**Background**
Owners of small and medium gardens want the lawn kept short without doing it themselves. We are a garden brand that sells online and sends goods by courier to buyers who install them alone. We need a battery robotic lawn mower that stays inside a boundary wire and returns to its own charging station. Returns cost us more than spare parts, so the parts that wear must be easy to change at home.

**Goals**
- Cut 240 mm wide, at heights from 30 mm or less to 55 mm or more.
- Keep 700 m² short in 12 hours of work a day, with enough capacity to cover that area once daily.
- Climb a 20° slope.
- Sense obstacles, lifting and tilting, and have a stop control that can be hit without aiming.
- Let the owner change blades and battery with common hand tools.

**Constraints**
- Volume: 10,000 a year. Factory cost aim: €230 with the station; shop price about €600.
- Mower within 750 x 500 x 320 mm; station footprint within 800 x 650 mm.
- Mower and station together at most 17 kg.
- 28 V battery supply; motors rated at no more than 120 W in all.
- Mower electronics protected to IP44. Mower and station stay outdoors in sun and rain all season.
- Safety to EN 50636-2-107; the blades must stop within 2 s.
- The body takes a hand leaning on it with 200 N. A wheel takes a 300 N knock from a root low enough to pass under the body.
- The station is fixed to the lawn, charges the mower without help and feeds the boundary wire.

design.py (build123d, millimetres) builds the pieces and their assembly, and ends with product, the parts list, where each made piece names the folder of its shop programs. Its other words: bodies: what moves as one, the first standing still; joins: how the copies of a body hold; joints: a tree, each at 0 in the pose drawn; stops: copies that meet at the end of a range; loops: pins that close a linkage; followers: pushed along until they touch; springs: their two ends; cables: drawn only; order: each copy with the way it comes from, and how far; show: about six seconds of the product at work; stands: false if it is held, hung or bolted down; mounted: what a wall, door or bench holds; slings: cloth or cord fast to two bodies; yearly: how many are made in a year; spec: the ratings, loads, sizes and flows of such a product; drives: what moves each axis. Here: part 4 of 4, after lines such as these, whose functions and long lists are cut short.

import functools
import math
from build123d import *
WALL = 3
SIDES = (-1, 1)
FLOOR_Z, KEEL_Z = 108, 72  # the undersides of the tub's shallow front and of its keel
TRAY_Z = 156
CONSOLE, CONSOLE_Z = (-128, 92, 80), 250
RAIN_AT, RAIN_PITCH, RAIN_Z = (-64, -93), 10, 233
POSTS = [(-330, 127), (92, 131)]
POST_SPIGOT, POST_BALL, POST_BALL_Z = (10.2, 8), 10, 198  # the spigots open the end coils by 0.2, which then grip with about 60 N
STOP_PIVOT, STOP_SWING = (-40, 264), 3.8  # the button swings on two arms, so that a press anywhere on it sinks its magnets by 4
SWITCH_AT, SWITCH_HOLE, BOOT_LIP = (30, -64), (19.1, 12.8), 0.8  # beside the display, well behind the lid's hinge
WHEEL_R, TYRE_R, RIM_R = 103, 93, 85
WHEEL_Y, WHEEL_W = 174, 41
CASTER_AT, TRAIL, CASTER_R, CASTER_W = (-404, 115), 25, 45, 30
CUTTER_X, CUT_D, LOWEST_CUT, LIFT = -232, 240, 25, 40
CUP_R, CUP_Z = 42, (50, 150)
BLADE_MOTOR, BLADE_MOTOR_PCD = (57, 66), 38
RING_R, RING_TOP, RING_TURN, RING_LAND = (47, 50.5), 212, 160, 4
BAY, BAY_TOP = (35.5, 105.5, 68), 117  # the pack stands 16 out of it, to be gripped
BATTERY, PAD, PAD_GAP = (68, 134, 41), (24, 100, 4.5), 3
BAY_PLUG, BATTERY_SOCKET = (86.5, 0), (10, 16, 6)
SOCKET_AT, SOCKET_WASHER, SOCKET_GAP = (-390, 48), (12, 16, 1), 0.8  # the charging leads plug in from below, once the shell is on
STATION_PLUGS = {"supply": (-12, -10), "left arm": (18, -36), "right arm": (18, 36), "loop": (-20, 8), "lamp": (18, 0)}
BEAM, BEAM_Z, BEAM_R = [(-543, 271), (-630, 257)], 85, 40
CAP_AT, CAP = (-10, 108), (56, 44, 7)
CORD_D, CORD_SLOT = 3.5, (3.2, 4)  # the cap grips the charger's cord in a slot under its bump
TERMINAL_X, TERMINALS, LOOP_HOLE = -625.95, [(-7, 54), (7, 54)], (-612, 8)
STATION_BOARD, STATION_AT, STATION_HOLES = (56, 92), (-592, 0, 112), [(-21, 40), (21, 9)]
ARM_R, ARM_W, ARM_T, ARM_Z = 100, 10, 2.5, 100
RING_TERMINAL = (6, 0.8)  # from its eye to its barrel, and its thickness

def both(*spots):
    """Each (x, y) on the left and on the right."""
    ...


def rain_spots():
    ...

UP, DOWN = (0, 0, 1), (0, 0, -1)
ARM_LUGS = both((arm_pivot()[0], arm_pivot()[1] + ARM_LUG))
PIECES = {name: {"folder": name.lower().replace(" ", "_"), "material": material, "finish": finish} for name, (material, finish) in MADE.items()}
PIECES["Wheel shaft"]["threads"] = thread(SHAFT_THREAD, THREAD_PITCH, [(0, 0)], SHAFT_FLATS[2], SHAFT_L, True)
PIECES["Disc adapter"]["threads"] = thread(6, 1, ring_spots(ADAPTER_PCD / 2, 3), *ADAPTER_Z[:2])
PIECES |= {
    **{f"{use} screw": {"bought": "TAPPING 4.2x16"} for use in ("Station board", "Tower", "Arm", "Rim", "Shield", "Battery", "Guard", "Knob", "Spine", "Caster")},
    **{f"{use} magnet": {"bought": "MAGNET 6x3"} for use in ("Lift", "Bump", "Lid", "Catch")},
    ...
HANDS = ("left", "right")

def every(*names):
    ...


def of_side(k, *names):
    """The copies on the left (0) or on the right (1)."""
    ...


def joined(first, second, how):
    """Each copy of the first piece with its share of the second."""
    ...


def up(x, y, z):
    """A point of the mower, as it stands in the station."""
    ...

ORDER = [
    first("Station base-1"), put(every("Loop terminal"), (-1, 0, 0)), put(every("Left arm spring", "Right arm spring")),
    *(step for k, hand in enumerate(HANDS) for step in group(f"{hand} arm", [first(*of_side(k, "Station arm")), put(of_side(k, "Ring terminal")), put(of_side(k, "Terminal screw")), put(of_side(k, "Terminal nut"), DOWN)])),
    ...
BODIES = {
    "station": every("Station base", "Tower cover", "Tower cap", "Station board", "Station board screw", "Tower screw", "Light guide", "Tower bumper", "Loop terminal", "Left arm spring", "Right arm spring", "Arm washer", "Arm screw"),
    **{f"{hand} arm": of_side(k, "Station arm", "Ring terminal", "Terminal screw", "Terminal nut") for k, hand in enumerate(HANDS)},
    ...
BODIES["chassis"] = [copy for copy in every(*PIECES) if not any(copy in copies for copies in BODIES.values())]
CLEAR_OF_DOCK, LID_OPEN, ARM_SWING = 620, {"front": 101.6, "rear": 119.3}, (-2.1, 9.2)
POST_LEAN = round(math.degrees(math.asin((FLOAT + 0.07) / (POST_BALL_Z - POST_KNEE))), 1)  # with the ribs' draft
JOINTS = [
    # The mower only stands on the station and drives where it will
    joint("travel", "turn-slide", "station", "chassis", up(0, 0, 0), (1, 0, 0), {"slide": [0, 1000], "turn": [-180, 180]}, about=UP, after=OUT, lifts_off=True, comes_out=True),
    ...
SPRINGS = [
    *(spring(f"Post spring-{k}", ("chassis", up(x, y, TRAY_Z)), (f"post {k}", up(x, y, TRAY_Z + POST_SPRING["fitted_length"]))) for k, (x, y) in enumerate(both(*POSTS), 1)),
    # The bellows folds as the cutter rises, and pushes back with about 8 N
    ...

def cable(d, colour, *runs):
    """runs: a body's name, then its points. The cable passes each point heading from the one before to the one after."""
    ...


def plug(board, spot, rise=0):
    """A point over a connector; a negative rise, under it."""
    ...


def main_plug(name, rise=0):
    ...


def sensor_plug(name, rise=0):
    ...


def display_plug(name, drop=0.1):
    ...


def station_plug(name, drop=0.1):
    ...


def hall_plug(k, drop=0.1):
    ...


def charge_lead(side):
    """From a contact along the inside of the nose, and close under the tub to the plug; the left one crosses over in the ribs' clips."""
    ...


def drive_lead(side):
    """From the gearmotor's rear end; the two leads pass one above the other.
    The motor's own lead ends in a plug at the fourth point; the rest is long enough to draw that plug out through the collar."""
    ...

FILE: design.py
# Supply rails
#   28 V pack (29.4 V full), 10 A fuse, main switch -> VBAT, 8.5 A peak.
#   VBAT -> precharge resistor, then power MOSFET -> VDRIVE for the three motor bridges; the stop sensors and the controller must both hold it on.
#   VBAT, or the nose contacts -> step-down converter -> 5 V, 0.3 A: the motors' Hall sensors, and a regulator -> 3.3 V, 0.2 A: controller, tilt sensor,
#   display board, loop amplifier and Hall boards.
#   Station: the plug-in charger (not drawn; its cord is, as far as the cap) holds 2 A and 29.4 V at the jack -> fuse -> 5 V regulator (controller, lamp), loop generator (1 A pulses),
#   and a MOSFET -> arms, which are live only with the mower on them. The board is coated and its connectors are sealed, as rain can enter by the arms' slots.
#   Charging: arms -> nose contacts -> plug under the tub -> charge MOSFET, shunt and diode -> pack. The controller ends it, and bars it outside 0 to 45 C.
# Loads and sensors
#   Left and right gearmotor (1 A, 2.5 A peak) and blade motor (2.5 A, 3.5 A peak): a three-phase bridge of 8 A peak each on the main board,
#   through a cable of three phases and five Hall leads. Three more MOSFETs each short the phases whenever VDRIVE is cut, and need no supply for it.
#   Lift sensors (2) and bump sensor: Hall boards -> sensor board, with its two loop coils -> sensor cable -> main board.
#   Stop sensors (2; either one trips, also on a lost magnet or a broken lead) and rain electrodes -> display board, with LCD and keys -> display cable -> main board.
# Each cable is one sheath with all its cores; the pack's, the switch's and the display's have a loop of slack for opening up
# Each charging lead ends in a ring terminal between two nuts on its contact's stud, so that no plastic bears the contact pressure
CABLES = [
    cable(5, "red", "chassis", (*BAY_PLUG, BAY_TOP - PAD_GAP + BATTERY_SOCKET[2]), (*BAY_PLUG, 140), (84, -8, 175), (62, -8, 192), (42, -3, 172), main_plug("battery", 14), main_plug("battery")),
    cable(4, "red", "chassis", main_plug("switch"), main_plug("switch", 25), (10, -34, 178), (-50, -30, 172), (-68, -44, 184), (-44, -58, 194), (8, -64, 198), (*SWITCH_AT, 220), (*SWITCH_AT, CONSOLE_Z + BOOT_LIP - 17)),
    cable(4, "grey", "chassis", main_plug("display"), main_plug("display", 25), (10, 36, 178), (-40, 36, 172), (-52, 20, 184), (-20, 12, 192), (20, 4, 196), display_plug("main", 20), display_plug("main")),
    *(cable(5, "black", "chassis", *drive_lead(side), main_plug(f"{hand} drive", 14), main_plug(f"{hand} drive")) for hand, side in zip(HANDS, SIDES)),
    cable(4, "black", "cutter", (CUTTER_X - 12, 14, CUP_Z[0] + WALL + BLADE_MOTOR[1]), (CUTTER_X - 12, 14, 148), "chassis", (CUTTER_X + 28, 0, 195), (CUTTER_X + 58, 0, 195), (-124, 0, 180), main_plug("blade", 14), main_plug("blade")),
    cable(4, "grey", "chassis", main_plug("sensors"), main_plug("sensors", 12), (-128, -46, 164), (-190, -76, 138), (-290, -76, 138), (-380, -24, 150), sensor_plug("main", 12), sensor_plug("main")),
    *(cable(3.5, "grey", "chassis", sensor_plug(f"{hand} caster"), sensor_plug(f"{hand} caster", 10), (-408, side * 70, 138), (-404, side * 90, 132), hall_plug(k, 8), hall_plug(k)) for k, (hand, side) in enumerate(zip(HANDS, SIDES))),
    cable(3.5, "grey", "chassis", sensor_plug("bump"), sensor_plug("bump", 10), (-394, 0, 138), (-366, -60, 134), (-358, -90, 131), hall_plug(2, 8), hall_plug(2)),
    *(cable(3.5, "grey", "chassis", display_plug(f"{hand} stop"), display_plug(f"{hand} stop", 10), (10, side * 50, 220), (-80, side * 64, 222), hall_plug(k, 8), hall_plug(k)) for k, hand, side in zip((3, 4), HANDS, SIDES)),
    *(cable(1.5, "grey", "chassis", display_plug("rain"), display_plug("rain", 10), (10, -64, 210), (x + 14, y + 8, 205), (x, y, RAIN_Z - 20), (x, y, RAIN_Z - 14)) for x, y in rain_spots()),
    *(cable(2.2, colour, *charge_lead(side)) for colour, side in zip(("black", "red"), SIDES)),
    cable(4, "red", "chassis", (*SOCKET_AT, FLOOR_Z - SOCKET_GAP + 9), (*SOCKET_AT, 124), (-364, 58, 141), (-290, 76, 138), (-190, 76, 138), (-128, 46, 162), main_plug("charge", 12), main_plug("charge")),
    *(cable(2.2, colour, "station", *(plug(STATION_AT, STATION_PLUGS[f"{hand} arm"], rise) for rise in (0, 8)), (x, 0.8 * y, 131), f"{hand} arm", (x, y, 121), (x, y, 114), (x, y, ARM_Z + ARM_T + 2))
      for colour, hand, (eye, y) in zip(("black", "red"), HANDS, ARM_LUGS) for x in [eye - RING_TERMINAL[0]]),
    *(cable(2, "green", "station", station_plug("loop"), *((LOOP_HOLE[0], LOOP_HOLE[1] + y / 4, BEAM_Z + rise) for rise in (8, -8)), (-606, y, z + 6), (TERMINAL_X + 9, y, z)) for y, z in TERMINALS),
    cable(CORD_D, "black", "station", *((x, CAP_AT[0], z) for x, z in ((-614.7, 105.5), (-617, 105.4), (-625.5, 101), (-629, 92), (-629, CAP_AT[1] - CAP[1] / 2)))),
]


def rolled(ahead, turned_by=0):
    """The wheels' angles once the mower has backed so far and turned on the spot."""
    track = WHEEL_Y + WHEEL_W / 2
    return {f"{hand} wheel": round(math.degrees(ahead / WHEEL_R) - side * turned_by * track / WHEEL_R) for hand, side in zip(HANDS, SIDES)}


def casters(swivel, way):
    return {f"{hand} caster{part}": value for hand in HANDS for part, value in ((".turn", swivel), (" wheel", round(math.degrees(way / CASTER_R))))}


def mowing(angle):
    """The disc spins, and the dish stands still on the grass."""
    return {"blade disc": angle, "skid dish": -angle}


product = {
    "name": "Robotic lawn mower with charging station",
    "yearly": 10000,
    "pieces": PIECES,
    "bodies": BODIES,
    "joins": [
        *(join for pair in (
            ("Loop terminal", "Station base"), ("Tower cap", "Tower cover"), ("Rain electrode", "Upper chassis"), ("Drive insert", "Tub"),
            ("Bearing inner ring", "Wheel shaft"), ("Bearing outer ring", "Motor cover"), ("Shaft seal", "Motor cover"), ("Caster stem", "Caster fork"),
            ("Blade insert", "Blade disc"), ("Front hinge pin", "Front lid"), ("Rear hinge pin", "Rear lid"),
            ("Post socket", "Shell"), ("Contact stud", "Contact plate"), ("Post spring", "Upper chassis"), ("Post spring", "Post ball"),
            ("Post bellows", "Post spring"), ("Cup bellows", "Tub"), ("Cup bellows", "Motor cup"), ("Cup bellows", "Blade guard")) for join in joined(*pair, "press")),
        *(join for pair in (("Wheel cap", "Wheel body"), ("Main switch", "Upper chassis"), ("Switch boot", "Main switch"), ("Caster clip", "Caster stem"), ("Rod clip", "Lift rod")) for join in joined(*pair, "snap")),
        *joined("Wheel body", "Wheel hub", "overmould"), *joined("Tyre", "Wheel body", "overmould"), *joined("Skid dish", "Skid outer ring", "overmould"),
        *joined("Display", "Display board", "solder"), *joined("Bellows tie", "Cup bellows", "clamp"),
        *(join for pair in (
            ("Lift magnet", "Caster stem"), ("Stop magnet", "Stop button"), ("Bump magnet", "Shell"), ("Tower bumper", "Tower cover"), ("Light guide", "Tower cover"),
            ("Keypad film", "Upper chassis"), ("Vent membrane", "Upper chassis"), ("Catch magnet", "Upper chassis"), ("Battery pad", "Battery")) for join in joined(*pair, "glue")),
        *([magnet, lid, "glue"] for magnet, lid in zip(every("Lid magnet"), 2 * every("Front lid") + 2 * every("Rear lid"))),
    ],
    "joints": JOINTS,
    "drives": [
        *({"joint": f"{hand} wheel", "by": of_side(k, "Gearmotor", "Gearmotor shaft"), "rated": 4, "peak": 10, "speed": 180} for k, hand in enumerate(HANDS)),
        {"joint": "blade disc", "by": ["Blade motor-1", "Blade motor shaft-1"], "rated": 0.2, "peak": 0.3, "speed": 18000},
    ],
    "stops": [
        *({"joint": "knob", "at": angle, "between": ["Height ring-1", "Lift rod-1"]} for angle in (0, RING_TURN)),
        {"joint": "front lid", "at": 0, "between": ["Front lid-1", "Upper chassis-1"]}, {"joint": "front lid", "at": LID_OPEN["front"], "between": ["Front lid-1", "Nose trim-1"]},
        {"joint": "rear lid", "at": 0, "between": ["Rear lid-1", "Upper chassis-1"]}, {"joint": "rear lid", "at": LID_OPEN["rear"], "between": ["Rear lid-1", "Spine frame-1"]},
        {"joint": "stop", "at": 0, "between": ["Stop arm-1", "Spine frame-1"]}, {"joint": "stop", "at": STOP_SWING, "between": ["Stop button-1", "Spine frame-1"]},
        *({"joint": "post 1", "at": side * POST_LEAN, "between": ["Shell-1", "Tub-1"]} for side in SIDES),
    ],
    "loops": [{"between": ["shell", f"post {k}"], "at": up(x, y, POST_BALL_Z), "axis": [0, 1, 0], "type": "ball"} for k, (x, y) in enumerate(both(*POSTS), 1) if k > 1],
    "followers": [
        {"joint": "height", "between": ["Lift rod-1", "Height ring-1"], "toward": -1},
        *({"joint": f"{hand} caster.slide", "between": [*of_side(k, "Caster wheel"), "Station base-1"], "toward": -1} for k, hand in enumerate(HANDS)),
        {"joint": "detent", "between": ["Detent ball-1", "Upper chassis-1"], "toward": -1},
        *({"joint": f"{hand} arm", "between": of_side(k, "Station arm", "Contact plate"), "toward": -1} for k, hand in enumerate(HANDS)),
    ],
    "slings": [["Cup bellows-1", "chassis", "cutter"], *([copy, "chassis", f"post {k}"] for k, copy in enumerate(every("Post bellows"), 1))],
    "springs": SPRINGS,
    "cables": CABLES,
    "order": ORDER,
    "show": [
        {"move": {"front lid": LID_OPEN["front"], "rear lid": 90}, "seconds": 0.6},
        {"move": {"knob": RING_TURN * 3 / 4}, "seconds": 0.6},
        {"move": {"front lid": 0, "rear lid": 0}, "seconds": 0.5},
        {"move": {"travel.slide": 120, **rolled(120), **casters(180, 0)}, "seconds": 0.6},
        {"move": {"travel.slide": CLEAR_OF_DOCK, **rolled(CLEAR_OF_DOCK), **casters(180, -500)}, "seconds": 1.1},
        {"move": {"travel.turn": 180, **rolled(CLEAR_OF_DOCK, 180), **casters(90, -1700), **mowing(1080)}, "seconds": 1.5},
        {"move": {"travel.slide": 1000, **rolled(2 * CLEAR_OF_DOCK - 1000, 180), **casters(0, -2080), **mowing(3600)}, "seconds": 1.3, "steady": True},
        {"move": {"post 1": POST_LEAN, "stop": STOP_SWING}, "seconds": 0.3},
    ],
    "stands": False,
    "mounted": ["Station base-1"],  # six ground screws from the kit hold it on the lawn and are left out; the mower stands by itself
    "spec": {
        "grams": 15200,
        "volts": 28, "watts": 120,  # the three motors at their rated load
        "ip": 44,
        "work": [{"drive": "knob", "by": "hand", "out": "height", "travel": LIFT, "newtons": 8}],
        "loads": [{"on": "Upper chassis-1", "newtons": 200, "way": list(DOWN), "at": up(*POSTS[1], TRAY_Z + POST_SPIGOT[1])}],  # a hand that leans on a haunch
    },
}
